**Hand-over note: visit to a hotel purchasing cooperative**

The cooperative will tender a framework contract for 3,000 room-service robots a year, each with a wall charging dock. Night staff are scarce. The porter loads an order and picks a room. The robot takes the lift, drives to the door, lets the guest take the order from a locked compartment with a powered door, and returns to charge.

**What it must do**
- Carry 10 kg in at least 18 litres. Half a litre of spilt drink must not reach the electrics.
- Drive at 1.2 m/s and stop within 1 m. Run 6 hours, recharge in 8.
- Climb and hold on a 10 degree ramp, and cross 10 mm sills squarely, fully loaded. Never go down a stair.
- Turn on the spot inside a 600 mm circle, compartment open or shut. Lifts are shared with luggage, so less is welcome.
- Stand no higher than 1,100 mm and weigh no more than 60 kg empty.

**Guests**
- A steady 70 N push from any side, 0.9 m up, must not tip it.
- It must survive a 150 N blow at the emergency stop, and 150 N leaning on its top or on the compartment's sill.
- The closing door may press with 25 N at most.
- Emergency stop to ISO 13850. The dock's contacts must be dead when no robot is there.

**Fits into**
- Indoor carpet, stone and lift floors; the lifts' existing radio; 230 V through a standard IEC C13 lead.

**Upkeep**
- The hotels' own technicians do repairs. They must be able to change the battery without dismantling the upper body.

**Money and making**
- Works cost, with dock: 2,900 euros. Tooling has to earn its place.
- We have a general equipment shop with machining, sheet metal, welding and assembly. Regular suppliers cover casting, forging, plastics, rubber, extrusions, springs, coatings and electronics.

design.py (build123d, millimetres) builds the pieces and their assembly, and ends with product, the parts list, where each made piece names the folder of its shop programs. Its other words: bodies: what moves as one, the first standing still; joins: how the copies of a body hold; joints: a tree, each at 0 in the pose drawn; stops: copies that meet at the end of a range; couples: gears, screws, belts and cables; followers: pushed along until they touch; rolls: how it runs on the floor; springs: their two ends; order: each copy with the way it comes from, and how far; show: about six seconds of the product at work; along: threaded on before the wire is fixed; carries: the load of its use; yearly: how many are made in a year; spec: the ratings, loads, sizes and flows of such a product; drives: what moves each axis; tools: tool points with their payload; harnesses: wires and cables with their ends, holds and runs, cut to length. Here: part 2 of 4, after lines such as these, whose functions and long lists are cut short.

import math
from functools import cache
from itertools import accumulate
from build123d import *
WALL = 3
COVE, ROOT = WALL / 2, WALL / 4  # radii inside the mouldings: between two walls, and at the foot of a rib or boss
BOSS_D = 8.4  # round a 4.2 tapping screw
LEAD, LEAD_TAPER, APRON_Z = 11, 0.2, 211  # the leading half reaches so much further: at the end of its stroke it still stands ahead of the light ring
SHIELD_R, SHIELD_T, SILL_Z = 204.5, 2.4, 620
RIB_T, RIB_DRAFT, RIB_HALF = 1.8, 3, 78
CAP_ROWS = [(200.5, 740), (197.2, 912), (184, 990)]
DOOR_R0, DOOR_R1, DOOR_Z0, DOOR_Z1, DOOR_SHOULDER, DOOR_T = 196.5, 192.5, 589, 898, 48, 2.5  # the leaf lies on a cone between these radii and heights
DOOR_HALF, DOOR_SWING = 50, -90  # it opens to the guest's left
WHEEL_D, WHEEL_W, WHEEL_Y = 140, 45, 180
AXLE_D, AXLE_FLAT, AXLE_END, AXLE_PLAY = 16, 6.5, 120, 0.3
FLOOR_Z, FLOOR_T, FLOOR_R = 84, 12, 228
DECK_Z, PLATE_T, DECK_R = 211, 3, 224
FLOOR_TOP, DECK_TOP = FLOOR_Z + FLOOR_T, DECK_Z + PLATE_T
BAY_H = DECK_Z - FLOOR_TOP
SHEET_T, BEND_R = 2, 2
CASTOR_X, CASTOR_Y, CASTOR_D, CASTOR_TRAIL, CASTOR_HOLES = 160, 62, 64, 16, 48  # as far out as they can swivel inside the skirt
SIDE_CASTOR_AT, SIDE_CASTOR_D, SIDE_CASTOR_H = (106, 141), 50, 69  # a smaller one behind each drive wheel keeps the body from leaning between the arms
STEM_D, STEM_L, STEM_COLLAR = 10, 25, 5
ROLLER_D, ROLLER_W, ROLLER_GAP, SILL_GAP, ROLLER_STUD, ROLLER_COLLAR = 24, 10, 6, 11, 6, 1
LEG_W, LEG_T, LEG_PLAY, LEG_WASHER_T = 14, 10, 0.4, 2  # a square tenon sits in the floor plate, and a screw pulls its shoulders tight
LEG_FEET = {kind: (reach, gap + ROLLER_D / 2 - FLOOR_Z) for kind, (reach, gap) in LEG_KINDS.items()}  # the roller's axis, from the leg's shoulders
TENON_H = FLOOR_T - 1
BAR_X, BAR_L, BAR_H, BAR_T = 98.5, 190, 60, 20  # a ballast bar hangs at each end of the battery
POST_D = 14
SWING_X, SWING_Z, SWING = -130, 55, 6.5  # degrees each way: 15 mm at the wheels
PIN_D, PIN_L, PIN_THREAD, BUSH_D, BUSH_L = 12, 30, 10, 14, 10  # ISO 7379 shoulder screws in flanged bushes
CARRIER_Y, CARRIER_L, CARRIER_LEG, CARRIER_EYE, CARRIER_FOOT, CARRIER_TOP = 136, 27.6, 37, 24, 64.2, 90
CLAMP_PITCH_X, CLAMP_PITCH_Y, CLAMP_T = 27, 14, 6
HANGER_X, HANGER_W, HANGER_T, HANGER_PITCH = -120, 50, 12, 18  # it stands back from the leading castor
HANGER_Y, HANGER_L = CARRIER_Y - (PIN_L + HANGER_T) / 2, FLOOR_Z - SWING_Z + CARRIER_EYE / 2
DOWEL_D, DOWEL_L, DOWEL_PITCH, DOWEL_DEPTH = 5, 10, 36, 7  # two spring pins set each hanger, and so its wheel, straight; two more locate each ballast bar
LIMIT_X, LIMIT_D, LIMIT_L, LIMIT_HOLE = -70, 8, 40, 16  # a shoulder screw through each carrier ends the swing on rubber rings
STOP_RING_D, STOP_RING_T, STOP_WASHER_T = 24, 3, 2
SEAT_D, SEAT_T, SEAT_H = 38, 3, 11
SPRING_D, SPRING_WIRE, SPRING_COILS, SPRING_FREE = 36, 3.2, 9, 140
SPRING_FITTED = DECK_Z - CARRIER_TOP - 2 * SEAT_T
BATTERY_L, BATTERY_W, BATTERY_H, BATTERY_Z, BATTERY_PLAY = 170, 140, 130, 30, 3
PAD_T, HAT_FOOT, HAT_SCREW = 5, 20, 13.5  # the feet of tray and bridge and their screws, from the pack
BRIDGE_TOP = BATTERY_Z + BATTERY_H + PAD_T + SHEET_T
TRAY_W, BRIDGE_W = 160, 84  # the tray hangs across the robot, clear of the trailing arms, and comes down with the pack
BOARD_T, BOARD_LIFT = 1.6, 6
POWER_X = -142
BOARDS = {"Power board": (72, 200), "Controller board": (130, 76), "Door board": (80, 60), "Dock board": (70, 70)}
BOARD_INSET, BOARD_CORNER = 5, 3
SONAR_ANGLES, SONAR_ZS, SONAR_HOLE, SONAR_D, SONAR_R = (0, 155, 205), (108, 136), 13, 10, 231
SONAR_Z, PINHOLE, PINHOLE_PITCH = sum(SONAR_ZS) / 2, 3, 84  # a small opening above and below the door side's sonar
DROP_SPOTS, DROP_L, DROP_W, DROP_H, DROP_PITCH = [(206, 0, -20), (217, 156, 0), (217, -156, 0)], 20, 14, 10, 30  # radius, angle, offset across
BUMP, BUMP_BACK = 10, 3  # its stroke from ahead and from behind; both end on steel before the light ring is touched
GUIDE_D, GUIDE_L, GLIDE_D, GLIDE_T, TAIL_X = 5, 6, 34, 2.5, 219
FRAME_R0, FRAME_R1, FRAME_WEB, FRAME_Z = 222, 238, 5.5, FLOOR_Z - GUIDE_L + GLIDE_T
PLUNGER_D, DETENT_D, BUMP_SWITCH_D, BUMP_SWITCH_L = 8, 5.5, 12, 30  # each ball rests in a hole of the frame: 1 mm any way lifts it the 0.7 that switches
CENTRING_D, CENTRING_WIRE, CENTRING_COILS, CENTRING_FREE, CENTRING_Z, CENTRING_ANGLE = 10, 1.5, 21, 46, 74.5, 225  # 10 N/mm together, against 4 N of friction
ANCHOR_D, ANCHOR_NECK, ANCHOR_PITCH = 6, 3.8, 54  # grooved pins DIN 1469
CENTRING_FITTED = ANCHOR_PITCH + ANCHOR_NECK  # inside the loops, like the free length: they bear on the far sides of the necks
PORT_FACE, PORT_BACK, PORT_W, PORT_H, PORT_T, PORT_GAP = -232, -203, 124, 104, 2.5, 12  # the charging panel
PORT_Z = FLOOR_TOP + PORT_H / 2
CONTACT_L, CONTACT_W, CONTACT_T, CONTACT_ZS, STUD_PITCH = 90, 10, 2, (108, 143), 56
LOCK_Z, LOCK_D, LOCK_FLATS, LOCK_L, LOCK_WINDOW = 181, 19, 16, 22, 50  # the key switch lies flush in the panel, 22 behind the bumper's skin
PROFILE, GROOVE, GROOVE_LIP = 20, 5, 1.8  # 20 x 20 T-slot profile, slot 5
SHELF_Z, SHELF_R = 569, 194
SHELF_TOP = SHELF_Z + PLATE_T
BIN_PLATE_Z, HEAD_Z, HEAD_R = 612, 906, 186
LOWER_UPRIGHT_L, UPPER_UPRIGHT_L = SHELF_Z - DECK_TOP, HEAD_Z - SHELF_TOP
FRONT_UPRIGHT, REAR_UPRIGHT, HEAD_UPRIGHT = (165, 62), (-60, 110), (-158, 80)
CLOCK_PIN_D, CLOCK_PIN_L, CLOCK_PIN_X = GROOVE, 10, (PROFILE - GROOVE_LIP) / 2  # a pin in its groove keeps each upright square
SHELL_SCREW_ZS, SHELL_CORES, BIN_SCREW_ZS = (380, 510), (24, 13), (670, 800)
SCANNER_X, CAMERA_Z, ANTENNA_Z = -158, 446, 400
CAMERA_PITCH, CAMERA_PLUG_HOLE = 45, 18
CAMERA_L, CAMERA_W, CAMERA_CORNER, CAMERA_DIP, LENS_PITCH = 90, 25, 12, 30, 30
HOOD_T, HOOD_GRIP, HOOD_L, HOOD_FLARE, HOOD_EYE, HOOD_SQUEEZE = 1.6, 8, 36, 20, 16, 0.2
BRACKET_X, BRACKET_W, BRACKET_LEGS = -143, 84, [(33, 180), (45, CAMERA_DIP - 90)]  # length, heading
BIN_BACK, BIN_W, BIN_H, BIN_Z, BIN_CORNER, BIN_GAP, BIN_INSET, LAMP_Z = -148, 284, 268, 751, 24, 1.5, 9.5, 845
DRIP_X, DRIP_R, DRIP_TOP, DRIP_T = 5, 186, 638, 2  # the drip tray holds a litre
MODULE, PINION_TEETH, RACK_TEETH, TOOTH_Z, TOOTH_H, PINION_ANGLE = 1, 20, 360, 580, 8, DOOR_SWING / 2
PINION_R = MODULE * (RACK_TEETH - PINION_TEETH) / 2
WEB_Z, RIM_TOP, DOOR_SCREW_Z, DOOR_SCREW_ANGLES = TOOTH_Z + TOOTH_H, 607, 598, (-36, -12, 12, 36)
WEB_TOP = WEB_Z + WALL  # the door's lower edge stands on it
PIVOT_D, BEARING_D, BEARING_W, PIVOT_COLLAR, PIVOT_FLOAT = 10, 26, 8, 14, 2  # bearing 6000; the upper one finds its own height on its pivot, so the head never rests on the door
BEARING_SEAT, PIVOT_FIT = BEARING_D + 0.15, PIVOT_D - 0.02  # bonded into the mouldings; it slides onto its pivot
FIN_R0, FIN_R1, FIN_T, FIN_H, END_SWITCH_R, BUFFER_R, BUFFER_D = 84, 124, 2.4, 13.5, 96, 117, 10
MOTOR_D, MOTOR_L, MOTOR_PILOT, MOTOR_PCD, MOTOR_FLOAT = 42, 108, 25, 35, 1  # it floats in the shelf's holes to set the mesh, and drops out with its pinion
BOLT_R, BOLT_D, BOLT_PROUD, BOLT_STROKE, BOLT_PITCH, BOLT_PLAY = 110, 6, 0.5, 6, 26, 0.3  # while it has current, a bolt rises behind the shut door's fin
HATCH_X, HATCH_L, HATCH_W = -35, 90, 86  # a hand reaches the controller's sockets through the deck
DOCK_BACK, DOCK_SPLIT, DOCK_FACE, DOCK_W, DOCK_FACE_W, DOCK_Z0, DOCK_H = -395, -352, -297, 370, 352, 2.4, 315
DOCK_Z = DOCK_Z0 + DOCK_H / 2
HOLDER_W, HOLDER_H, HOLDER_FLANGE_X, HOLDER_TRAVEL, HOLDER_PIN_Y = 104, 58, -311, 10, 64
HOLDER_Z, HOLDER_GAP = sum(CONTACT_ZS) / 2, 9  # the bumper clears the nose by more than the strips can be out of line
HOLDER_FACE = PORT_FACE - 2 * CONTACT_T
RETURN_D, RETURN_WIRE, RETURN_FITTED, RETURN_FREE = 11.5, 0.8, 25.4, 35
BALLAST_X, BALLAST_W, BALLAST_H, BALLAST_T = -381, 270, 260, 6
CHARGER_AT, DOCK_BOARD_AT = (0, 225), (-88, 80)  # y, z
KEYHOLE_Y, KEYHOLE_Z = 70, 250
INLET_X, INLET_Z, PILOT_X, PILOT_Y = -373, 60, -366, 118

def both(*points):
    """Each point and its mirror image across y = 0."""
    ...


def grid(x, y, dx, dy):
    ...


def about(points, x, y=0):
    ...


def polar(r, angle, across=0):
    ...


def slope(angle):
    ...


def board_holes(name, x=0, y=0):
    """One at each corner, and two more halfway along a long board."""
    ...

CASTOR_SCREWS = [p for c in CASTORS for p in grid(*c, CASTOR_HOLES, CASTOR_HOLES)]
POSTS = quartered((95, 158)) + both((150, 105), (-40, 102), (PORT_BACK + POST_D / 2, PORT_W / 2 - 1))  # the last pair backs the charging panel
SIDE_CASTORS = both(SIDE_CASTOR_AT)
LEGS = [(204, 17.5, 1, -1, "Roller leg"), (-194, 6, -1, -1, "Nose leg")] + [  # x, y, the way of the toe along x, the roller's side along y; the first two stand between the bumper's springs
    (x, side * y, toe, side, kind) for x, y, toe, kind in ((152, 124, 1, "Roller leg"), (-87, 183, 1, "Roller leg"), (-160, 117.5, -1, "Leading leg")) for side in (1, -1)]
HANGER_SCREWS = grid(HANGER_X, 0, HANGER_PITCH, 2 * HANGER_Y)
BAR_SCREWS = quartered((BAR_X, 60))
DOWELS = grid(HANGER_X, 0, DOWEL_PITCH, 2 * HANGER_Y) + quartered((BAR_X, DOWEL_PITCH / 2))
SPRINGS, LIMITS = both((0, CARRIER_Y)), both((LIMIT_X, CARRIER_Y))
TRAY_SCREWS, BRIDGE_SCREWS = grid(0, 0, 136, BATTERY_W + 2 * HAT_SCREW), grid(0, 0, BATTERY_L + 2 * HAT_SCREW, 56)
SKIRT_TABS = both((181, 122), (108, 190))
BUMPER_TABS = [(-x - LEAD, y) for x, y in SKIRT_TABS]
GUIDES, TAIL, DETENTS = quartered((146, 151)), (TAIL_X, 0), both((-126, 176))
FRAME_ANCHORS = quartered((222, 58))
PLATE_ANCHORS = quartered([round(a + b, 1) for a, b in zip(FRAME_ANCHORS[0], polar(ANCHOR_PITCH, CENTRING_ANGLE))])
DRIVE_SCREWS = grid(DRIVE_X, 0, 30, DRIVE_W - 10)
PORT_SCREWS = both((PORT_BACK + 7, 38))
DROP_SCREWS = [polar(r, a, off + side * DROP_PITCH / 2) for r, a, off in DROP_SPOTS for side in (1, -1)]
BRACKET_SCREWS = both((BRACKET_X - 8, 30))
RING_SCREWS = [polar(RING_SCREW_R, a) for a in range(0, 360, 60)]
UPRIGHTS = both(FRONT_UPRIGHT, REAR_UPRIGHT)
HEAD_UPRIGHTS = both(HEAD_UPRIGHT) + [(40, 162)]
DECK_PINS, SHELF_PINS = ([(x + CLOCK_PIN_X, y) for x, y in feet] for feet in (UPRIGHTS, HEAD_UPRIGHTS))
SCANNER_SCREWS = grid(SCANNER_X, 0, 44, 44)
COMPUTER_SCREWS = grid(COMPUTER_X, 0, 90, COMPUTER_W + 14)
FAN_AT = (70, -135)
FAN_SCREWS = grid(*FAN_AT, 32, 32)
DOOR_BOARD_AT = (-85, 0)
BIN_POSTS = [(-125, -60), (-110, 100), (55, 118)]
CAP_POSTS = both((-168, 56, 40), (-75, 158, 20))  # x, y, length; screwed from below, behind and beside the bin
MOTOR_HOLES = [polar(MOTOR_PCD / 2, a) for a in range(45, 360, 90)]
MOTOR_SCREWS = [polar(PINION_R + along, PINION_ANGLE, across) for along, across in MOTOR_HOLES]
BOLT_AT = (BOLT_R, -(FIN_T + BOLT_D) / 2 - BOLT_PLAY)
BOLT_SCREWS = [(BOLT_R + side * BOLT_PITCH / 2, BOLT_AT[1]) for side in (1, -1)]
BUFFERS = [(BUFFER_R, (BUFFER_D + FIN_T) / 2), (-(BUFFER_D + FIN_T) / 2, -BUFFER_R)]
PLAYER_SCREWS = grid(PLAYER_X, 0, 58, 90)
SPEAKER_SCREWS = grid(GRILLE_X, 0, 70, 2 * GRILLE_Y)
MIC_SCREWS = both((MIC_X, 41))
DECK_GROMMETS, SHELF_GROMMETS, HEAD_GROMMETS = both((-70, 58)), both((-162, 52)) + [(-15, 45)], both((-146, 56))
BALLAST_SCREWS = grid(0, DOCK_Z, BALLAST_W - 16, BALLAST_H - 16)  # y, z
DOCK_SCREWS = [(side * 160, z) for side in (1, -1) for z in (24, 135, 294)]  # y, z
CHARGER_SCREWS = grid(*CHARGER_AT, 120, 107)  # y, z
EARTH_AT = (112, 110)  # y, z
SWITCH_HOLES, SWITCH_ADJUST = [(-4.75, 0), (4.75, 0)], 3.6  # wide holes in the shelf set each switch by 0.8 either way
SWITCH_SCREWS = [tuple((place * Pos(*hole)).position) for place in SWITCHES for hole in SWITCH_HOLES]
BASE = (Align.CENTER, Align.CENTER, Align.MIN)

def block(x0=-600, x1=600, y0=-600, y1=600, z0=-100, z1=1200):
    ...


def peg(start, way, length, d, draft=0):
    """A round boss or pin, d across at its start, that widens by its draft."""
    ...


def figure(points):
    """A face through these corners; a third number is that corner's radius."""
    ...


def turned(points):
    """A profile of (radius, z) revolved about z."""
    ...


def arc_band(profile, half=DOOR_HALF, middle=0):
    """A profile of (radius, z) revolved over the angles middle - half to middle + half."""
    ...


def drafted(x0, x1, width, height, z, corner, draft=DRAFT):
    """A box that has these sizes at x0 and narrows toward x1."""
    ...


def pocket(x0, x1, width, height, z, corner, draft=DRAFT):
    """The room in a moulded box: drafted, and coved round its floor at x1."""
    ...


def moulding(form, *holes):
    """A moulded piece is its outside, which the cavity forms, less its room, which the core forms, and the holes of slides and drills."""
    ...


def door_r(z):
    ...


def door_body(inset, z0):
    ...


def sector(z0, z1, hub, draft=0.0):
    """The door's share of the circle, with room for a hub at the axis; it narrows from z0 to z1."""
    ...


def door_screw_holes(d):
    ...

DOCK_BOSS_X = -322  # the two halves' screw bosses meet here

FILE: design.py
@cache
def dock_back_form():
    with BuildPart() as outside:
        add(drafted(DOCK_SPLIT, DOCK_BACK, DOCK_W, DOCK_H, DOCK_Z, 12))
        fillet(outside.faces().sort_by(Axis.X)[0].edges(), 4)
        for y, z in DOCK_SCREWS:  # screw wells from the wall's side
            add(peg((DOCK_BOSS_X, y, z), (-1, 0, 0), 40, 18))
            add(peg((DOCK_BOSS_X - WALL, y, z), (-1, 0, 0), 80, 10, 1), mode=Mode.SUBTRACT)
            fillet(outside.edges(Select.LAST).sort_by(Axis.X)[-1], ROOT)
            add(peg((DOCK_BOSS_X + 1, y, z), (-1, 0, 0), 5, 4.5), mode=Mode.SUBTRACT)
        with BuildSketch(Plane.YZ.offset(DOCK_BACK - 1)):  # vents, and keyholes for two wall screws
            with Locations((0, DOCK_Z)):
                with GridLocations(12, DOCK_H - 44, 16, 2):
                    SlotOverall(18, 3.4, rotation=90)
            with Locations((KEYHOLE_Y, KEYHOLE_Z), (-KEYHOLE_Y, KEYHOLE_Z)):
                Circle(4.8)
                with Locations((0, 6)):
                    SlotOverall(14, 4.8, rotation=90)
        extrude(amount=6, taper=2, mode=Mode.SUBTRACT)
    with BuildPart() as room:
        add(drafted(DOCK_SPLIT, DOCK_BACK + WALL, DOCK_W - 2 * WALL, DOCK_H - 2 * WALL, DOCK_Z, 9))
        fillet(room.faces().sort_by(Axis.X)[0].edges(), 1.5)
        add(block(DOCK_SPLIT, -250))
        add([peg((DOCK_BOSS_X, y, z), (-1, 0, 0), 75, 14.6, 1) for y, z in DOCK_SCREWS], mode=Mode.SUBTRACT)
        fillet(room.edges(Select.NEW), COVE)
        for y, z in BALLAST_SCREWS:
            add(peg((BALLAST_X, y, z), (-1, 0, 0), 12, BOSS_D, 1), mode=Mode.SUBTRACT)
            fillet(room.edges(Select.NEW), ROOT)
            add(peg((BALLAST_X, y, z), (-1, 0, 0), 11, 3.4, -0.55))
    return outside.part, room.part


def dock_back_openings():
    with BuildPart() as inlet:  # cut-out of an IEC 60320 C14 inlet
        with BuildSketch(Plane((INLET_X, DOCK_W / 2 - 6, INLET_Z), x_dir=(1, 0, 0), z_dir=(0, 1, 0))):
            RectangleRounded(27.5, 32, 2)
        extrude(amount=8)
    return [inlet.part, peg((PILOT_X, PILOT_Y, DOCK_Z0 + DOCK_H - 6), (0, 0, 1), 8, 8.2)]


def make_dock_back():
    return moulding(dock_back_form(), *dock_back_openings())


@cache
def electrode_holder_form():
    back = HOLDER_FLANGE_X - WALL
    sleeve = RETURN_FITTED - HOLDER_TRAVEL
    pins = [(side * HOLDER_PIN_Y, HOLDER_Z) for side in (1, -1)]
    with BuildPart() as outside:
        add(drafted(HOLDER_FLANGE_X, HOLDER_FACE, HOLDER_W, HOLDER_H, HOLDER_Z, 6, 1))
        fillet(outside.faces().sort_by(Axis.X)[-1].edges(), 3)
        add(drafted(back, HOLDER_FLANGE_X, 2 * HOLDER_PIN_Y + 20, HOLDER_H + 8, HOLDER_Z, 8))
        fillet(outside.faces().filter_by(Plane.YZ).sort_by(Axis.X)[1].inner_wires()[0].edges(), COVE)
        add([peg((back, y, z), (-1, 0, 0), sleeve, 9.5, -0.6) for y, z in pins])  # guide sleeves
        add([peg((back, y, z), (way, 0, 0), sleeve, 6.4, 0.55) for y, z in pins for way in (1, -1)], mode=Mode.SUBTRACT)  # it may tilt until both strips touch
        add([peg((HOLDER_FACE - 5, side * STUD_PITCH / 2, z), (1, 0, 0), 6, 3.4) for side in (1, -1) for z in CONTACT_ZS], mode=Mode.SUBTRACT)
    return outside.part, pocket(back, HOLDER_FACE - PORT_T, HOLDER_W - 5, HOLDER_H - 5, HOLDER_Z, 3.5, 1)


def make_electrode_holder():
    return moulding(electrode_holder_form())


# ================================================================ Frame, all of it
def plate(outline, thickness, holes):
    """A laser-cut plate; holes: (diameter, centres). Tapped holes have their thread's diameter."""
    with BuildPart() as part:
        with BuildSketch():
            add(outline)
            for d, centres in holes:
                with Locations(*[c[:2] for c in centres]):
                    Circle(d / 2, mode=Mode.SUBTRACT)
        extrude(amount=thickness)
    return part.part


def oblong(length, width, corner):
    with BuildSketch() as outline:
        RectangleRounded(length, width, corner)
    return outline.sketch


def make_floor_plate():
    with BuildSketch() as outline:
        Circle(FLOOR_R)
        with Locations(*both((0, WHEEL_Y + 22))):  # wheel arches
            RectangleRounded(WHEEL_D + 12, 100, 6, mode=Mode.SUBTRACT)
        with Locations(*both((-14, CARRIER_Y + 9))):  # carriers and springs
            RectangleRounded(80, 60, 5, mode=Mode.SUBTRACT)
        with Locations(*both((0, AXLE_END))):  # motor cables
            RectangleRounded(40, 64, 5, mode=Mode.SUBTRACT)
        RectangleRounded(BATTERY_L + BATTERY_PLAY, BATTERY_W + BATTERY_PLAY, 5, mode=Mode.SUBTRACT)
        with Locations(*[leg[:2] for leg in LEGS]):  # the legs' tenons
            Rectangle(LEG_T + LEG_PLAY, LEG_T + LEG_PLAY, mode=Mode.SUBTRACT)
        for r, a, off in DROP_SPOTS:  # a window for the drop sensor at the tail, and notches in the rim for the leading ones
            with Locations(Rot(0, 0, a) * Pos(r - (DROP_W + 1) / 2, off)):
                RectangleRounded(2 * DROP_W if a else DROP_W + 1, DROP_L + 1, 2, align=(Align.MIN, Align.CENTER), mode=Mode.SUBTRACT)
    return plate(outline.sketch, FLOOR_T, [
        (6.6, POSTS + HANGER_SCREWS + BAR_SCREWS), (6, CASTOR_SCREWS + LIMITS), (5, TRAY_SCREWS), (4, BRIDGE_SCREWS + GUIDES + [TAIL] + DRIVE_SCREWS + PORT_SCREWS),
        (3, DROP_SCREWS + board_holes("Power board", POWER_X)), (BUMP_SWITCH_D, DETENTS), (ANCHOR_D, PLATE_ANCHORS), (STEM_D, SIDE_CASTORS), (DOWEL_D, DOWELS)])


def make_bumper_frame():
    play, stroke = GUIDE_D + 2 * BUMP, GUIDE_D + BUMP + BUMP_BACK
    with BuildSketch() as outline:
        Circle(FRAME_R1)
        with Locations((-LEAD, 0)):  # it backs the bumper's nose
            Circle(FRAME_R1 - LEAD_TAPER)
        Circle(FRAME_R0, mode=Mode.SUBTRACT)
        with Locations(*[polar(*spot) for spot in DROP_SPOTS[1:]]):  # the leading drop sensors look past it
            Circle(DROP_L / 2, mode=Mode.SUBTRACT)
        for r, centres in ((play / 2 + FRAME_WEB, GUIDES), (2 * BUMP, DETENTS), (8, SKIRT_TABS + BUMPER_TABS)):
            with Locations(*centres):
                Circle(r)
        with Locations((TAIL_X + (BUMP_BACK - BUMP) / 2, 0)):
            SlotOverall(stroke + 3 * FRAME_WEB, GUIDE_D + 3 * FRAME_WEB)
            with Locations((-0.15, 0)):
                SlotOverall(stroke + 0.3, GUIDE_D + 0.3, mode=Mode.SUBTRACT)
    return plate(outline.sketch, PLATE_T, [(play, GUIDES), (DETENT_D, DETENTS), (4, SKIRT_TABS + BUMPER_TABS), (ANCHOR_D, FRAME_ANCHORS)])


def make_deck():
    with BuildSketch() as outline:
        Circle(DECK_R)
        with Locations((HATCH_X, 0)):
            RectangleRounded(HATCH_L, HATCH_W, 12, mode=Mode.SUBTRACT)
    return plate(outline.sketch, PLATE_T, [
        (6.6, POSTS), (5.5, UPRIGHTS), (CLOCK_PIN_D, DECK_PINS), (4, SPRINGS), (3.4, SCANNER_SCREWS), (3, COMPUTER_SCREWS + RING_SCREWS + FAN_SCREWS), (36, [FAN_AT]), (20, DECK_GROMMETS)])


def make_shelf():
    with BuildSketch() as outline:
        Circle(SHELF_R)
    return plate(outline.sketch, PLATE_T, [
        (5.5, UPRIGHTS + HEAD_UPRIGHTS + BIN_POSTS), (CLOCK_PIN_D, SHELF_PINS), (PIVOT_D + 0.3, [(0, 0)]),
        (MOTOR_PILOT + MOTOR_FLOAT, [polar(PINION_R, PINION_ANGLE)]), (4 + MOTOR_FLOAT, MOTOR_SCREWS), (BOLT_D + 2 * BOLT_PLAY, [BOLT_AT]),
        (3, BUFFERS + BOLT_SCREWS + board_holes("Door board", *DOOR_BOARD_AT)), (SWITCH_ADJUST, SWITCH_SCREWS), (20, SHELF_GROMMETS)])


def make_bin_plate():
    with BuildSketch() as outline:
        Circle(HEAD_R)
        with Locations((BIN_BACK + 2, 0)):
            Rectangle(400, BIN_W, align=(Align.MIN, Align.CENTER), mode=Mode.INTERSECT)
        fillet(outline.vertices().filter_by(lambda v: abs(v.Y) > 1), 10)
    return plate(outline.sketch, PLATE_T, [(5.5, BIN_POSTS + [(0, 0)])])


def make_head_plate():
    with BuildSketch() as outline:
        Circle(HEAD_R)
        Polygon((-200, -200), (48, -200), (100, -55), (100, 55), (48, 200), (-200, 200), align=None, mode=Mode.INTERSECT)
        fillet(outline.vertices().filter_by(lambda v: abs(v.Y) > 1), 10)
    return plate(outline.sketch, PLATE_T, [(5.5, HEAD_UPRIGHTS + [(0, 0)]), (5, CAP_POSTS), (3.4, BRACKET_SCREWS), (3, PLAYER_SCREWS + SPEAKER_SCREWS + MIC_SCREWS), (20, HEAD_GROMMETS)])

def make_camera_plate():
    return plate(oblong(36, 2 * FRONT_UPRIGHT[1] + PROFILE, 3), PLATE_T, [(4.5, both((0, FRONT_UPRIGHT[1]))), (3.4, both((0, CAMERA_PITCH / 2))), (CAMERA_PLUG_HOLE, [(0, 0)])])


def make_axle_clamp():
    return plate(oblong(CLAMP_PITCH_X + 18, CARRIER_L, 3), CLAMP_T, [(5.3, grid(0, 0, CLAMP_PITCH_X, CLAMP_PITCH_Y))])


def make_nut_plate():
    return plate(oblong(22, 12, 2), PLATE_T, [(2, SWITCH_HOLES)])


def make_contact_strip():
    return plate(oblong(CONTACT_L, CONTACT_W, 4), CONTACT_T, [(3, [(side * STUD_PITCH / 2, 0) for side in (1, -1)])])


def make_ballast_plate():
    holes = [(5.2, BALLAST_SCREWS), (4, CHARGER_SCREWS + [EARTH_AT]), (3, board_holes("Dock board", *DOCK_BOARD_AT))]
    return plate(oblong(BALLAST_W, BALLAST_H, 6), BALLAST_T, [(d, [(y, z - DOCK_Z) for y, z in centres]) for d, centres in holes])


def bent_strip(path, width, holes):
    """Sheet bent along a middle line of (x, z); holes: (diameter, leg, points (x, y, z) on that leg)."""
    with BuildPart() as part:
        with BuildSketch(Plane.XZ):
            with BuildLine():
                FilletPolyline(*path, radius=BEND_R + SHEET_T / 2)
            trace(line_width=SHEET_T)
        extrude(amount=width / 2, both=True)
        for d, leg, points in holes:
            (x0, z0), (x1, z1) = path[leg:leg + 2]
            way = Vector(z1 - z0, 0, x0 - x1).normalized()
            add([peg(Vector(p) - way * SHEET_T, way, 2 * SHEET_T, d) for p in points], mode=Mode.SUBTRACT)
    return part.part


def hat(height, pack):
    foot, wall, toe = math.copysign(SHEET_T / 2, height), (pack + BATTERY_PLAY + SHEET_T) / 2, pack / 2 + HAT_FOOT
    return [(-toe, foot), (-wall, foot), (-wall, height), (wall, height), (wall, foot), (toe, foot)]


def hat_holes(d, screws, z):
    return [(d, 4 * (x > 0), [(x, y, z)]) for x, y in screws]


MID, CLINCH_HOLE = SHEET_T / 2, 4.2  # for M3 self-clinching nuts and standoffs
BRIDGE_H = BRIDGE_TOP - MID - FLOOR_TOP
BATTERY_TRAY = (hat(BATTERY_Z - MID - FLOOR_Z, BATTERY_W), TRAY_W, hat_holes(5.5, [(y, x) for x, y in TRAY_SCREWS], -MID))
BATTERY_BRIDGE = (hat(BRIDGE_H, BATTERY_L), BRIDGE_W, hat_holes(4.5, BRIDGE_SCREWS, MID) + [(CLINCH_HOLE, 2, [(x, y, BRIDGE_H) for x, y in board_holes("Controller board")])])
BRACKET_PATH = list(accumulate([(BRACKET_X, -MID), *(polar(*leg) for leg in BRACKET_LEGS)], lambda a, b: (a[0] + b[0], a[1] + b[1])))


def bracket_seat(leg, along, y=0):
    """A place on the outer face of a leg of the sensor bracket; its z looks out."""
    (x, z), heading = BRACKET_PATH[leg], BRACKET_LEGS[leg][1]
    return Pos(x, y, z) * Rot(0, 180 - heading, 0) * Pos(-along, 0, MID)


def seat_holes(seat, *ys):
    return [tuple((seat * Pos(0, y, -MID)).position) for y in ys]


CAMERA_SEAT = bracket_seat(1, 30)
SENSOR_BRACKET = (BRACKET_PATH, BRACKET_W, [
    (CLINCH_HOLE, 0, [(x, y, -MID) for x, y in BRACKET_SCREWS]), (3.4, 1, seat_holes(CAMERA_SEAT, CAMERA_PITCH / 2, -CAMERA_PITCH / 2)), (CAMERA_PLUG_HOLE, 1, seat_holes(CAMERA_SEAT, 0))])


def make_battery_tray():
    return bent_strip(*BATTERY_TRAY)


def make_battery_bridge():
    return bent_strip(*BATTERY_BRIDGE)


def make_sensor_bracket():
    return bent_strip(*SENSOR_BRACKET)


def hood_body(grow, *sections):
    """A loft round the camera's outline; sections: (z, how far it has flared toward the floor)."""
    with BuildPart() as part:
        for z, flare in sections:
            with BuildSketch(Plane((-0.45 * flare, 0, z))):
                RectangleRounded(CAMERA_W + 2 * grow + flare, CAMERA_L + 2 * grow + flare, CAMERA_CORNER + grow)
        loft(ruled=True)
    return part.part


@cache
def camera_hood_form():
    back, floor, mouth = CAMERA_W - HOOD_GRIP, CAMERA_W + HOOD_T, CAMERA_W + HOOD_L
    wall = [(r - WALL + HOOD_SQUEEZE, z) for r, z in CAP_ROWS[:2]]
    with BuildPart() as outside:
        add(hood_body(HOOD_T, (back, -0.4), (floor, 0), (mouth, HOOD_FLARE)))
        add(hood_body(-0.05, (back - 1, 0), (CAMERA_W, 0)), mode=Mode.SUBTRACT)  # it is stretched over the camera
        add([peg((0, k * LENS_PITCH, back), (0, 0, 1), HOOD_GRIP + HOOD_T, HOOD_EYE, -1) for k in (-1, 0, 1)], mode=Mode.SUBTRACT)
    with BuildPart() as beyond:  # its rim and partitions bear on the cap's wall
        add(hood_body(HOOD_T + 1, (floor, 0), (mouth, 2 * HOOD_FLARE)))
        add((Pos(0, 0, HEAD_Z) * CAMERA_SEAT).inverse() * turned([(0, wall[0][1]), *wall, (0, wall[1][1])]), mode=Mode.SUBTRACT)
    with BuildPart() as room:
        add(hood_body(0, (floor, 0), (mouth, HOOD_FLARE)))
        with BuildSketch(Plane.YZ):
            with Locations((LENS_PITCH / 2, floor), (-LENS_PITCH / 2, floor)):
                Trapezoid(HOOD_T + 0.2, HOOD_L, 89.4, align=(Align.CENTER, Align.MIN))
        extrude(amount=CAMERA_L, both=True, mode=Mode.SUBTRACT)
        add(beyond.part)
    return outside.part, room.part


def make_camera_hood():
    return moulding(camera_hood_form())


THREAD_DEPTH, FLOOR_THREAD, UPPER_THREAD, BREAK = 14, 15, 10, 0.5


def spindle(steps, holes):
    """A turned piece along z; steps: (diameter, from, to) with broken edges; holes: (diameter, from, to)."""
    with BuildPart() as part:
        for d, z0, z1 in steps:
            with Locations((0, 0, z0)):
                Cylinder(d / 2, z1 - z0, align=BASE)
        ends = part.edges().filter_by(GeomType.CIRCLE).sort_by(Axis.Z)
        chamfer([ends[0], ends[-1]], BREAK)
        for d, z0, z1 in holes:
            with Locations((0, 0, z0)):
                Cylinder(d / 2, z1 - z0, align=BASE, mode=Mode.SUBTRACT)
    return part.part


def tapped_ends(thread, core, z0, z1, depth=THREAD_DEPTH):
    return [(thread, z0, z0 + depth), (core, z0, z0 + depth + 3), (thread, z1 - depth, z1), (core, z1 - depth - 3, z1)]


PIVOT_SEAT, PIVOT_H = WEB_Z - BEARING_W - SHELF_TOP, BIN_PLATE_Z - SHELF_TOP
LOWER_PIVOT = [(PIVOT_D, -2.5, 0), (PIVOT_COLLAR, 0, PIVOT_SEAT), (PIVOT_FIT, PIVOT_SEAT, PIVOT_SEAT + BEARING_W + 1), (PIVOT_D - 0.5, PIVOT_SEAT + BEARING_W + 1, PIVOT_H)]
UPPER_PIVOT = [(PIVOT_FIT, DOOR_Z1 - HEAD_Z - BEARING_W - 1, DOOR_Z1 - HEAD_Z + PIVOT_FLOAT), (PIVOT_COLLAR, DOOR_Z1 - HEAD_Z + PIVOT_FLOAT, 0)]


def make_post():
    return spindle([(POST_D, 0, BAY_H)], tapped_ends(6, 5, 0, BAY_H, FLOOR_THREAD))


def make_lower_pivot():
    return spindle(LOWER_PIVOT, tapped_ends(5, 4.2, LOWER_PIVOT[0][1], PIVOT_H))


def make_upper_pivot():
    return spindle(UPPER_PIVOT, [(5, -UPPER_THREAD, 0), (4.2, -UPPER_THREAD - 3, 0)])


def tube(outer, bore, length):
    with BuildPart() as part:
        Cylinder(outer / 2, length, align=BASE)
        Cylinder(bore / 2, length, align=BASE, mode=Mode.SUBTRACT)
    return part.part


def make_suspension_spring():
    return tube(SPRING_D, SPRING_D - 2 * SPRING_WIRE, SPRING_FITTED)


def make_return_spring():
    return tube(RETURN_D, RETURN_D - 2 * RETURN_WIRE, RETURN_FITTED)


def make_centring_spring():
    # its ends are loops, which go round the necks of two anchor pins
    return tube(CENTRING_D, CENTRING_D - 2 * CENTRING_WIRE, CENTRING_FITTED)


def spring_seat_form():
    spigot, lean = SPRING_D / 2 - SPRING_WIRE - ROOT, (SEAT_H - SEAT_T) * slope(3)
    outside = turned([(2.25, 0), (SEAT_D / 2, 0), (SEAT_D / 2 - 0.1, SEAT_T), (spigot, SEAT_T, ROOT), (spigot - lean, SEAT_H), (spigot - WALL + lean, SEAT_H), (spigot - WALL, SEAT_T, COVE), (2.25, SEAT_T)])
    return outside, None


def make_spring_seat():
    return moulding(spring_seat_form())


def profile_section():
    half, lip = PROFILE / 2, PROFILE / 2 - GROOVE_LIP
    side = [(3.7, 2.4), (6.8, 5.5), (lip, 5.5), (lip, GROOVE / 2), (half, GROOVE / 2), (half, half - 1)]
    face = [(x, -y) for x, y in side[::-1]] + side
    with BuildSketch() as section:
        Polygon(*[polar(x, a, y) for a in range(0, 360, 90) for x, y in face], align=None)
        Circle(2.1, mode=Mode.SUBTRACT)
    return section.sketch


CROSS_HOLE, CROSS_HOLE_ZS = 4.5, [z - DECK_TOP for z in SHELL_SCREW_ZS]


def upright(length, *cross_holes):
    with BuildPart() as part:
        extrude(profile_section(), length)
        with Locations((0, 0, 0), (0, 0, length - THREAD_DEPTH)):
            Cylinder(2.5, THREAD_DEPTH, align=BASE, mode=Mode.SUBTRACT)
        for z in cross_holes:
            add(peg((-PROFILE / 2, 0, z), (1, 0, 0), PROFILE, CROSS_HOLE), mode=Mode.SUBTRACT)
    return part.part


def make_lower_upright():
    return upright(LOWER_UPRIGHT_L, *CROSS_HOLE_ZS)


def make_upper_upright():
    return upright(UPPER_UPRIGHT_L)


def stop_face(z, angle):
    """The height of the carrier's face that meets a stop ring's edge, at height z, after this swing."""
    return SWING_Z + polar(LIMIT_X + STOP_RING_D / 2 - SWING_X, -angle, z - SWING_Z)[1]


LOW_RING_Z = FLOOR_Z - LIMIT_L + STOP_WASHER_T
ARM_TOP, ARM_BOTTOM = stop_face(FLOOR_Z - STOP_RING_T, SWING), stop_face(LOW_RING_Z + STOP_RING_T, -SWING)
SEAT_THREAD, FORGING_STOCK, FORGING_DRAFT, STOP_FACE = 7, 1.5, 3, 30
CARRIER_FLATS = [(LIMIT_X, STOP_FACE, ARM_TOP, 1), (LIMIT_X, STOP_FACE, ARM_BOTTOM, -1), (0, 56, CARRIER_FOOT, -1)]  # milled across: middle, width, height, the way it faces


def carrier_forging():
    """The trailing arm as it leaves the dies, which part on its middle plane; heights are from the floor."""
    leg, face, stock = CARRIER_LEG / 2 + 1, STOP_FACE / 2, FORGING_STOCK + 0.5
    with BuildPart() as forging:
        with BuildSketch(Plane.XZ) as section:
            Polygon((SWING_X, SWING_Z - 10), (LIMIT_X - face, ARM_BOTTOM - stock), (LIMIT_X + face, ARM_BOTTOM - stock), (-leg - 8, CARRIER_FOOT - stock), (leg, CARRIER_FOOT - stock),
                    (leg, CARRIER_TOP + stock), (-leg + 2, CARRIER_TOP + stock), (LIMIT_X + face + 7, ARM_TOP + stock), (SWING_X + 15, ARM_TOP + stock), (SWING_X, SWING_Z + 8), align=None)
            with Locations((SWING_X, SWING_Z)):
                Circle(CARRIER_EYE / 2)
            fillet(section.vertices(), 4)
        extrude(amount=CARRIER_L / 2 + FORGING_STOCK, both=True, taper=FORGING_DRAFT)
        fillet(forging.faces().filter_by(Plane.XZ).edges(), FORGING_STOCK)
    return forging.part


def make_wheel_carrier():
    with BuildPart() as carrier:
        add(carrier_forging())
        add(block(y0=-CARRIER_L / 2, y1=CARRIER_L / 2, z1=CARRIER_TOP), mode=Mode.INTERSECT)
        with BuildSketch(Plane.XZ):
            with Locations((SWING_X, SWING_Z)):
                Circle(BUSH_D / 2)  # H7 for the bushes
            with Locations((0, WHEEL_D / 2 - 10 - AXLE_PLAY / 2)):  # the clamp lifts the axle into the slot's crown
                SlotCenterToCenter(20, AXLE_D + AXLE_PLAY, rotation=90)
            for x, width, z, way in CARRIER_FLATS:
                with Locations((x, z + way * 10)):
                    Rectangle(width, 20)
        extrude(amount=CARRIER_L, both=True, mode=Mode.SUBTRACT)
        chamfer(carrier.edges().filter_by(GeomType.CIRCLE).filter_by(lambda e: e.is_closed), 0.3)
        add(peg((LIMIT_X, 0, SWING_Z), (0, 0, 1), LIMIT_L, LIMIT_HOLE), mode=Mode.SUBTRACT)
        for size, core, depth, z, way, centres in ((5, 4.2, THREAD_DEPTH, CARRIER_FOOT, 1, grid(0, 0, CLAMP_PITCH_X, CLAMP_PITCH_Y)), (4, 3.3, SEAT_THREAD, CARRIER_TOP, -1, [(0, 0)])):
            add([peg((x, y, z), (0, 0, way), length, d) for x, y in centres for d, length in ((size, depth), (core, depth + 3))], mode=Mode.SUBTRACT)
    return carrier.part


HANGER_HOLES = [[(side * pitch / 2, 0) for side in (1, -1)] for pitch in (HANGER_PITCH, DOWEL_PITCH)]  # screws, pins
BAR_HOLES = [about(BAR_SCREWS[:2], BAR_X), both((0, DOWEL_PITCH / 2))]


def top_holes(screws, pins):
    """The M6 threads and pin holes of a piece that hangs under the floor plate."""
    return [peg((x, y, 0), (0, 0, -1), length, d) for centres, d, length in ((screws, 6, FLOOR_THREAD), (screws, 5, FLOOR_THREAD + 3), (pins, DOWEL_D, DOWEL_DEPTH)) for x, y in centres]


def make_ballast_bar():
    with BuildPart() as bar:
        Box(BAR_T, BAR_L, BAR_H, align=(Align.CENTER, Align.CENTER, Align.MAX))
        add(top_holes(*BAR_HOLES), mode=Mode.SUBTRACT)
    return bar.part


def make_hanger():
    with BuildPart() as hanger:
        Box(HANGER_W, HANGER_T, HANGER_L, align=(Align.CENTER, Align.CENTER, Align.MAX))
        add(peg((SWING_X - HANGER_X, -HANGER_T, SWING_Z - FLOOR_Z), (0, 1, 0), 2 * HANGER_T, PIN_THREAD), mode=Mode.SUBTRACT)
        add(top_holes(*HANGER_HOLES), mode=Mode.SUBTRACT)
    return hanger.part


def leg_body(kind):
    """It lies as it is cut: y points up, from its shoulders."""
    side = [(LEG_W / 2, 0), (LEG_T / 2, 0), (LEG_T / 2, TENON_H - 1), (LEG_T / 2 - 0.5, TENON_H)]
    with BuildPart() as leg:
        with BuildSketch():
            with BuildLine():
                foot = CenterArc(LEG_FEET[kind], LEG_W / 2, 180, 180)
                Polyline(foot @ 1, *side, *[(-x, y) for x, y in side[::-1]], foot @ 0)
            make_face()
            with Locations(LEG_FEET[kind]):
                Circle(ROLLER_STUD / 2, mode=Mode.SUBTRACT)
        extrude(amount=LEG_T / 2, both=True)
        add([peg((0, TENON_H, 0), (0, -1, 0), length, d) for d, length in ((5, FLOOR_THREAD), (4.2, FLOOR_THREAD + 3))], mode=Mode.SUBTRACT)
    return leg.part


def make_roller_leg():
    return leg_body("Roller leg")


def make_leading_leg():
    return leg_body("Leading leg")


def make_nose_leg():
    return leg_body("Nose leg")


@cache
def charging_panel_form():
    with BuildPart() as outside:
        add(drafted(PORT_BACK, PORT_FACE, PORT_W, PORT_H, PORT_Z, 5))
        fillet(outside.faces().sort_by(Axis.X)[0].edges(), 3)
        with BuildSketch(Plane.YZ.offset(PORT_FACE - 1)):  # the double-D hole of a 19 mm key switch
            with Locations((0, LOCK_Z)):
                Circle(LOCK_D / 2 + 0.15)
                Rectangle(LOCK_FLATS + 0.3, 2 * LOCK_D, mode=Mode.INTERSECT)
        extrude(amount=5, mode=Mode.SUBTRACT)
        add([peg((PORT_FACE - 1, side * STUD_PITCH / 2, z), (1, 0, 0), 5, 3.4) for side in (1, -1) for z in CONTACT_ZS], mode=Mode.SUBTRACT)
        with BuildSketch(Plane.XY.offset(FLOOR_TOP)):  # forked feet
            for x, y in PORT_SCREWS:
                with Locations((PORT_BACK + 5.5, y)):
                    Trapezoid(12, 11, 88, rotation=-90)
                with Locations((x, y)):
                    Circle(2.25, mode=Mode.SUBTRACT)
                Polygon((x, y + 2.25), (x, y - 2.25), (x + 8, y - 2.5), (x + 8, y + 2.5), align=None, mode=Mode.SUBTRACT)
        extrude(amount=PORT_T)
    return outside.part, pocket(PORT_BACK, PORT_FACE + PORT_T, PORT_W - 2 * PORT_T, PORT_H - 2 * PORT_T, PORT_Z, 2.5)


def make_charging_panel():
    return moulding(charging_panel_form())


# ================================================================ Bin and door drive
def bin_body(inset):
    """A drafted box whose rear corners keep clear of the open door."""
    with BuildPart() as part:
        add(door_body(BIN_INSET + inset, DOOR_Z0))
        add(block(-40))
        add(drafted(DOOR_R0, BIN_BACK + inset, BIN_W - 2 * inset, BIN_H - 2 * inset, BIN_Z, BIN_CORNER - inset, 1), mode=Mode.INTERSECT)
        fillet(part.edges().filter_by(lambda e: e.bounding_box().max.X < 0), COVE if inset else WALL)
    return part.part


@cache
def bin_form():
    back = BIN_BACK + WALL
    with BuildPart() as outside:
        add(bin_body(0))
        for _, y in both((0, 35), (0, 85)):  # toes that stand on the bin plate
            with BuildSketch(Plane.XY.offset(BIN_PLATE_Z + PLATE_T)):
                with Locations((math.sqrt(HEAD_R ** 2 - y * y), y)):
                    Rectangle(16, 2)
            extrude(amount=4)
        add([peg((BIN_BACK - 1, y, z), (1, 0, 0), 5, 4.5) for _, y in both(HEAD_UPRIGHT) for z in BIN_SCREW_ZS], mode=Mode.SUBTRACT)
        add(drafted(BIN_BACK - 1, back + 1, 80, 10, LAMP_Z, 3, 3), mode=Mode.SUBTRACT)
    with BuildPart() as room:
        add(block(40))
        add(door_body(DOOR_T + BIN_GAP, DOOR_Z0), mode=Mode.SUBTRACT)  # the mouth follows the door
        add(bin_body(WALL))
    return outside.part, room.part


def make_bin():
    return moulding(bin_form())


def drip_tray_body(inset):
    """The lower part of the bin's room, with leaning ends."""
    less = 2 * (WALL + inset)
    with BuildPart() as part:
        with BuildSketch(Plane.XY.offset(DRIP_TOP)):
            with Locations((DRIP_X, 0)):
                Circle(DRIP_R - inset)
        extrude(amount=SILL_Z - DRIP_TOP - 2, taper=4)
        split(bisect_by=Plane((BIN_BACK + WALL + 0.5 + inset, 0, DRIP_TOP), z_dir=(1, 0, slope(4))))
        add(drafted(DOOR_R0, BIN_BACK, BIN_W - less, BIN_H - less, BIN_Z, BIN_CORNER - less / 2, 1), mode=Mode.INTERSECT)
    return part.part


def drip_tray_form():
    return drip_tray_body(0), drip_tray_body(DRIP_T)


def make_drip_tray():
    # it lines the bin's floor and lifts out through the door for washing
    return moulding(drip_tray_form())


def gear(teeth, low, high, thinner, first=0, count=None):
    """A face with involute teeth of 20 degrees from radius low to high, the first at this angle; with count, only a sector."""
    pitch = MODULE * teeth / 2
    base = pitch * math.cos(math.radians(20))
    involute = lambda r: math.degrees(math.tan(a := math.acos(min(base / r, 1))) - a)
    half = lambda r: 90 / teeth - math.degrees(thinner / 2 / pitch) + involute(pitch) - involute(r)
    radii = (low, high) if count else (base, pitch, high)
    with BuildSketch() as face:
        with BuildLine():
            spots = [first + 360 * k / teeth for k in range(count or teeth)]
            for a in spots:
                rise, fall = [polar(r, a - half(r)) for r in radii], [polar(r, a + half(r)) for r in radii[::-1]]
                after = a + 360 / teeth - half(low)
                if count:
                    Polyline(*rise, *fall, polar(low, after))
                else:
                    ThreePointArc(*rise)
                    ThreePointArc(rise[-1], polar(high, a), fall[0])
                    ThreePointArc(*fall)
                    Polyline(fall[-1], polar(low, a + half(low)), polar(low, after), polar(base, after))
            if count:
                Polyline(polar(low, after), (0, 0), polar(low, first - half(low)))
        make_face()
    return face.sketch


@cache
def door_carrier_form():
    pitch, seat = MODULE * RACK_TEETH / 2, lambda z: door_r(z) - DOOR_T - 0.05
    rib_top = RIM_TOP - 4
    flank = [(WALL, WEB_TOP - 1), (WALL, WEB_TOP), (FIN_T / 2, WEB_TOP, FIN_T / 2), (FIN_T / 2 - 0.2, rib_top)]
    with BuildPart() as rack:
        add(arc_band([(pitch - 2, TOOTH_Z), (pitch + 3.3, TOOTH_Z), (pitch + 3.5, WEB_Z, COVE), (pitch + 6, WEB_Z), (pitch + 6, WEB_Z + 1), (pitch - 2, WEB_Z + 1)], DOOR_HALF - 0.5))
        with BuildSketch(Plane.XY.offset(TOOTH_Z)):
            add(gear(RACK_TEETH, pitch - MODULE, pitch + 1.25 * MODULE, -0.15, -DOOR_HALF, 2 * DOOR_HALF + 1))
        extrude(amount=TOOTH_H, mode=Mode.SUBTRACT)
    with BuildPart() as rim:
        foot = [(seat(WEB_TOP) - 3.2, WEB_TOP, COVE), (seat(WEB_TOP) - 6, WEB_TOP), (seat(WEB_TOP - 1), WEB_TOP - 1)]
        add(arc_band([*foot, (seat(RIM_TOP), RIM_TOP), (seat(RIM_TOP) - 2.6, RIM_TOP)], DOOR_HALF + 1))
        add(sector(WEB_Z, RIM_TOP + 1, 20, 1), mode=Mode.INTERSECT)
    with BuildPart() as carrier:
        add(arc_band([(0, WEB_Z), (DOOR_R0, WEB_Z), (DOOR_R0, WEB_TOP), (0, WEB_TOP)]))
        add(turned([(0, TOOTH_Z), (15.8, TOOTH_Z), (16, WEB_Z, COVE), (22, WEB_Z), (22, WEB_TOP), (0, WEB_TOP)]))
        add([rack.part, rim.part])
        for a in DOOR_SCREW_ANGLES:  # a rib from the hub to each screw's lug
            with BuildSketch(Plane.YZ.rotated((0, 0, a)).offset(17)):
                add(figure(flank + [(-y, *rest) for y, *rest in flank[::-1]]))
            extrude(amount=172)
            with BuildSketch(Plane.XY.offset(WEB_TOP).rotated((0, 0, a))):
                with Locations((seat(WEB_TOP) - 4.7, 0)):
                    Rectangle(8, 5.6)
            extrude(amount=rib_top - WEB_TOP, taper=0.7)
        add(peg((0, 0, WEB_TOP), (0, 0, 1), RIM_TOP - WEB_TOP, 36, RIB_DRAFT), mode=Mode.SUBTRACT)  # draft on their ends
        with BuildSketch(Plane.XY.offset(WEB_Z)):  # the fin that meets the end switches and buffers
            with Locations(((FIN_R0 + FIN_R1) / 2, 0)):
                Rectangle(FIN_R1 - FIN_R0, FIN_T + 0.1)
        extrude(amount=-FIN_H, taper=0.6)
        fillet(carrier.edges(Select.LAST).group_by(Axis.Z)[-1], FIN_T / 2)
        add(turned([(0, TOOTH_Z), (BEARING_SEAT / 2 + 0.5, TOOTH_Z), (BEARING_SEAT / 2, TOOTH_Z + 0.5), (BEARING_SEAT / 2, WEB_Z), (10.5, WEB_Z), (10.5, WEB_TOP), (0, WEB_TOP)]), mode=Mode.SUBTRACT)
    return carrier.part, None


def make_door_carrier():
    return moulding(door_carrier_form(), *door_screw_holes(2.3))


PINION_HUB, PINION_HUB_H, PINION_BORE, PINION_W, PINION_BACKLASH, SET_SCREW_Z = 16, 5, 8, 7.5, 0.05, -2


def make_pinion():
    with BuildPart() as pinion:
        with BuildSketch():
            add(gear(PINION_TEETH, MODULE * (PINION_TEETH / 2 - 1.25), MODULE * (PINION_TEETH / 2 + 1), PINION_BACKLASH))
        extrude(amount=PINION_W)
        add(peg((0, 0, 0), (0, 0, -1), PINION_HUB_H, PINION_HUB))
        Hole(PINION_BORE / 2)
        chamfer(pinion.faces().sort_by(Axis.Z)[0].outer_wire().edges(), BREAK)
        chamfer(pinion.faces().sort_by(Axis.Z)[0].inner_wires()[0].edges(), 0.3)
        add(peg((0, 0, SET_SCREW_Z), (1, 0, 0), PINION_HUB, 3), mode=Mode.SUBTRACT)  # M3 set screw on the shaft's flat
    return pinion.part


def circuit_board(name):
    return plate(oblong(*BOARDS[name], BOARD_CORNER), BOARD_T, [(3.2, board_holes(name))])


def make_power_board():
    return circuit_board("Power board")


def make_controller_board():
    return circuit_board("Controller board")


def make_door_board():
    return circuit_board("Door board")


def make_dock_board():
    return circuit_board("Dock board")


HEADS = {"ISO4762": {4: (7, 4), 5: (8.5, 5), 6: (10, 6)}, "ISO7380": {3: (5.7, 1.65), 4: (7.6, 2.2), 5: (9.5, 2.75), 6: (10.5, 3.3)},
         "ISO7045": {2: (4, 1.6), 3: (5.6, 2.4), 4: (8, 3.1)}, "TAPPING": {2.9: (5.5, 2.4), 4.2: (8, 3.5)}}


@cache
def screw(name):
    kind, size = name.split()
    d, length = map(float, size.lstrip("M").split("x"))
    head, high = HEADS[kind][d]
    tip = (0.1 * d, 0.8 * d) if kind == "TAPPING" else (0.39 * d, 0.12 * d)
    with BuildPart() as part:
        with BuildSketch(Plane.XZ):
            with BuildLine():
                side, top = (head / 2, high * {"ISO4762": 0.9, "ISO7380": 0.15}.get(kind, 0.5)), (head * {"ISO4762": 0.45, "ISO7380": 0.23}.get(kind, 0.3), high)
                Polyline(top, (0, high), (0, -length), (tip[0], -length), (d / 2, tip[1] - length), (d / 2, 0), (head / 2, 0), side)
                RadiusArc(top, side, head / 2)
            make_face()
        revolve(axis=Axis.Z)
        with BuildSketch(Plane.XY.offset(high)):
            if kind in ("ISO4762", "ISO7380"):
                RegularPolygon(d * (0.4 if kind == "ISO4762" else 0.31), 6, major_radius=False)
            else:
                Rectangle(0.9 * d, 0.2 * d)
                Rectangle(0.2 * d, 0.9 * d)
        extrude(amount=-0.55 * high, mode=Mode.SUBTRACT)
    return part.part


def shoulder_screw(d, length, thread, reach, head, high):
    return turned([(0, -reach), (thread / 2, -reach), (thread / 2, 0), (d / 2 - 0.01, 0), (d / 2 - 0.01, length), (head / 2, length), (head / 2, length + high),
                   (thread / 3, length + high), (thread / 3, length + high / 2), (0, length + high / 2)])


def anchor_pin(length):
    """Its origin lies in its neck."""
    r, neck = ANCHOR_D / 2, ANCHOR_NECK / 2
    return turned([(0, -3), (r, -3), (r, -1.2), (neck, -0.8), (neck, 0.8), (r, 1.2), (r, length - 3.5), (r - 0.3, length - 3), (0, length - 3)])


def hexagon(flats, length, holes=(), stud=None):
    with BuildPart() as part:
        with BuildSketch():
            RegularPolygon(flats / 2, 6, major_radius=False)
        extrude(amount=length)
        if stud:
            add(peg((0, 0, 0), (0, 0, -1), stud[1], stud[0]))
        add([peg((0, 0, z0), (0, 0, 1), z1 - z0, d) for d, z0, z1 in holes], mode=Mode.SUBTRACT)
    return part.part


def case(length, width, height, corner=3, foot=None, holes=(), hole=3.4, fins=0):
    """A bought unit's case, on a flange of (length, width, thickness) with screw holes."""
    with BuildPart() as part:
        extrude(oblong(length, width, corner), height)
        if foot:
            extrude(oblong(*foot[:2], 2), foot[2])
            add([peg((x, y, 0), (0, 0, 1), height, hole) for x, y in holes], mode=Mode.SUBTRACT)
        if fins:
            with Locations((0, 0, height)):
                with GridLocations(0, 8, 1, fins):
                    Box(length, 5, 16, mode=Mode.SUBTRACT)
    return part.part


def make_hub_stator():
    """Axle and wound stator of a 5.5 inch hub motor; z points outward, the flat to -y."""
    end = AXLE_END - WHEEL_Y
    with BuildPart() as part:
        add(turned([(4, end), (AXLE_D / 2 - 0.5, end), (AXLE_D / 2, end + 0.5), (AXLE_D / 2, -30), (10, -30), (10, -4), (34, -4), (34, -11), (49, -11), (49, 11), (34, 11), (34, 4), (10, 4), (10, 19), (0, 19), (0, end + 2), (4, end + 2)]))
        add(block(-10, 10, -12, -AXLE_FLAT, end, -30), mode=Mode.SUBTRACT)
    return part.part


def make_hub_rotor():
    return turned([(0, 22), (24, 22), (50, 19), (57, 19), (57, -19), (50, -19), (24, -22), (10.3, -22), (10.3, -19), (16, -19), (16, -12), (20, -12), (22, -16),
                   (53, -15), (53, -11), (49.5, -11), (49.5, 11), (53, 11), (53, 15), (22, 16), (20, 12), (16, 12), (16, 19), (12, 19), (12, 20), (0, 20)])


def make_hub_tyre():
    with BuildPart() as tyre:
        Cylinder(WHEEL_D / 2, WHEEL_W)
        fillet(tyre.edges().filter_by(GeomType.CIRCLE), 8)
        Hole(57)
        add([tube(WHEEL_D + 2, WHEEL_D - 4, 2.5).translate((0, 0, z)) for z in (-8.5, 6)], mode=Mode.SUBTRACT)
    return tyre.part


CASTOR_AXLE, CASTOR_PLATE_T = (CASTOR_TRAIL, 0, CASTOR_D / 2 - FLOOR_Z), 2.5
SIDE_CASTOR_Z = SIDE_CASTOR_H - STEM_COLLAR
SIDE_CASTOR_AXLE = (CASTOR_TRAIL, 0, SIDE_CASTOR_D / 2 - SIDE_CASTOR_Z)

CASTOR_RACE = [(0, -2), (15, -2), (18, -6), (4, -6), (4, -12.7), (6, -12.7), (4, -14.5), (0, -14.5)]  # upper race and king pin


def make_castor_plate():
    with BuildPart() as part:
        extrude(oblong(60, 60, 5), -CASTOR_PLATE_T)
        with GridLocations(CASTOR_HOLES, CASTOR_HOLES, 2, 2):
            Hole(3.3)
        add(turned(CASTOR_RACE))
    return part.part


def make_side_castor_stem():
    with BuildPart() as part:
        with BuildSketch(Plane.XY.offset(STEM_COLLAR)):
            RegularPolygon(17 / 2, 6, major_radius=False)
        extrude(amount=-STEM_COLLAR - CASTOR_PLATE_T)
        add([turned(CASTOR_RACE), peg((0, 0, STEM_COLLAR), (0, 0, 1), STEM_L, STEM_D)])
    return part.part


def make_castor_fork(axle=CASTOR_AXLE):
    with BuildPart() as fork:
        with BuildSketch(Plane.XZ):
            with Locations(axle[::2]):
                Circle(8)
            Polygon((-19, -10), (-19, -18), (CASTOR_TRAIL - 6, axle[2] - 5), (CASTOR_TRAIL + 7.8, axle[2]), (19, -10), align=None)
        extrude(amount=15, both=True)
        add(block(-40, 40, -12.5, 12.5, -80, -12.5), mode=Mode.SUBTRACT)
        add(turned([(0, -10), (20, -10), (18.5, -6.1), (0, -6.1)]))
        add(peg((0, 0, -14), (0, 0, 1), 10, 8.2), mode=Mode.SUBTRACT)
        add(peg(Vector(axle) - (0, 17, 0), (0, 1, 0), 34, 6))
    return fork.part


def make_castor_wheel(axle=CASTOR_AXLE, d=CASTOR_D):
    with BuildPart() as wheel:
        with Locations(Location(axle, (90, 0, 0))):
            Cylinder(d / 2, 22)
            fillet(wheel.edges().filter_by(GeomType.CIRCLE), 4)
            Cylinder(8, 24.6)
            Cylinder(3.1, 30, mode=Mode.SUBTRACT)
    return wheel.part


def make_roller_stud():
    """Stud and inner ring; its origin lies on the face that bears on the leg."""
    r, top = ROLLER_STUD / 2, ROLLER_COLLAR + ROLLER_W
    with BuildPart() as stud:
        add(turned([(0, -LEG_T), (r, -LEG_T), (r, 0), (5, 0), (5, ROLLER_COLLAR + 1.9), (r, ROLLER_COLLAR + 1.9), (r, top - 1.9), (5, top - 1.9), (5, top), (0, top)]))
        with BuildSketch(Plane.XY.offset(top)):
            RegularPolygon(2, 6, major_radius=False)
        extrude(amount=-3, mode=Mode.SUBTRACT)
    return stud.part


def make_roller():
    r, bore, z0, z1 = ROLLER_D / 2, ROLLER_STUD / 2 + 0.03, ROLLER_COLLAR, ROLLER_COLLAR + ROLLER_W
    return turned([(bore, z0 + 2), (8, z0 + 2), (8, z0), (r, z0, 2), (r, z1, 2), (8, z1), (8, z1 - 2), (bore, z1 - 2)])


def make_battery():
    with BuildPart() as battery:
        Box(BATTERY_L, BATTERY_W, BATTERY_H, align=BASE)
        fillet(battery.edges(), 5)
    return battery.part


def make_scanner():
    with BuildPart() as scanner:
        extrude(oblong(60, 60, 6), 42)
        add(turned([(0, 42), (25, 42), (25, 50), (23, 76), (24, 76), (24, 82), (22, 84), (0, 84)]))
        add([peg((x, y, 0), (0, 0, 1), 8, 3) for x, y in about(SCANNER_SCREWS, SCANNER_X)], mode=Mode.SUBTRACT)
    return scanner.part


def make_camera():
    with BuildPart() as camera:
        extrude(oblong(CAMERA_W, CAMERA_L, CAMERA_CORNER), CAMERA_W)
        add([peg((0, k * LENS_PITCH, CAMERA_W), (0, 0, -1), 1, 9) for k in (-1, 0, 1)], mode=Mode.SUBTRACT)  # two eyes, and the projector between them
        add([peg((0, y, 0), (0, 0, 1), 6, 3) for y in (-CAMERA_PITCH / 2, CAMERA_PITCH / 2)], mode=Mode.SUBTRACT)
    return camera.part


def make_sonar():
    with BuildPart() as sonar:
        add(case(22, 48, 4, 2))
        add([peg((0, z - SONAR_Z, 4), (0, 0, 1), 9.5, SONAR_D) for z in SONAR_ZS])
    return sonar.part


def make_sonar_sleeve():
    bore, neck = SONAR_D / 2 - 0.1, SONAR_HOLE / 2
    return turned([(bore, 0.5), (neck + 0.8, 0.5), (neck + 1, 0), (neck, 0), (neck, -WALL), (neck + 0.8, -WALL), (neck, -WALL - 2), (bore, -WALL - 2)])


def make_bumper_switch():
    bore = PLUNGER_D / 2 + 0.03
    return turned([(bore, 0), (BUMP_SWITCH_D / 2, 0), (BUMP_SWITCH_D / 2, BUMP_SWITCH_L), (0, BUMP_SWITCH_L), (0, 13.5), (bore, 13.5)])


def make_bumper_plunger():
    centre = FRAME_Z + PLATE_T - FLOOR_Z + math.sqrt(PLUNGER_D ** 2 - DETENT_D ** 2) / 2
    with BuildPart() as plunger:
        with BuildSketch(Plane.XZ):
            with BuildLine():
                ball = CenterArc((0, centre), PLUNGER_D / 2, -90, 90)
                Polyline(ball @ 1, (PLUNGER_D / 2, 12), (0, 12), ball @ 0)
            make_face()
        revolve(axis=Axis.Z)
    return plunger.part


def make_door_motor():
    r, bore = MOTOR_D / 2, PINION_BORE / 2 + 0.05
    with BuildPart() as motor:
        add(turned([(0, -MOTOR_L), (r - 2, -MOTOR_L), (r - 2, -46), (r, -46), (r, 0), (MOTOR_PILOT / 2, 0), (MOTOR_PILOT / 2, 2), (bore, 2), (bore, -15), (0, -15)]))
        add([block(x - 0.25, x + 0.25, -1.5, 1.5, -MOTOR_L - 6, -MOTOR_L) for x in (-10, 10)])  # solder tags
        add([peg((x, y, 0), (0, 0, -1), 6, 4) for x, y in MOTOR_HOLES], mode=Mode.SUBTRACT)
    return motor.part


def make_door_motor_shaft():
    with BuildPart() as shaft:
        add(peg((0, 0, -14.9), (0, 0, 1), 29.9, PINION_BORE - 0.03))
        add(block(3, 5, -5, 5, 3, 16), mode=Mode.SUBTRACT)
    return shaft.part


SOLENOID_L = 36


def make_door_lock():
    with BuildPart() as lock:
        add(case(18, 14, SOLENOID_L, 1, (BOLT_PITCH + 8, 14, 2), about(BOLT_SCREWS, *BOLT_AT)))
        Cylinder(BOLT_D / 2 + 0.05, SOLENOID_L - 4, align=BASE, mode=Mode.SUBTRACT)
    return lock.part


def make_door_bolt():
    return spindle([(BOLT_D, -PLATE_T - BOLT_PROUD, SOLENOID_L - 4)], [])
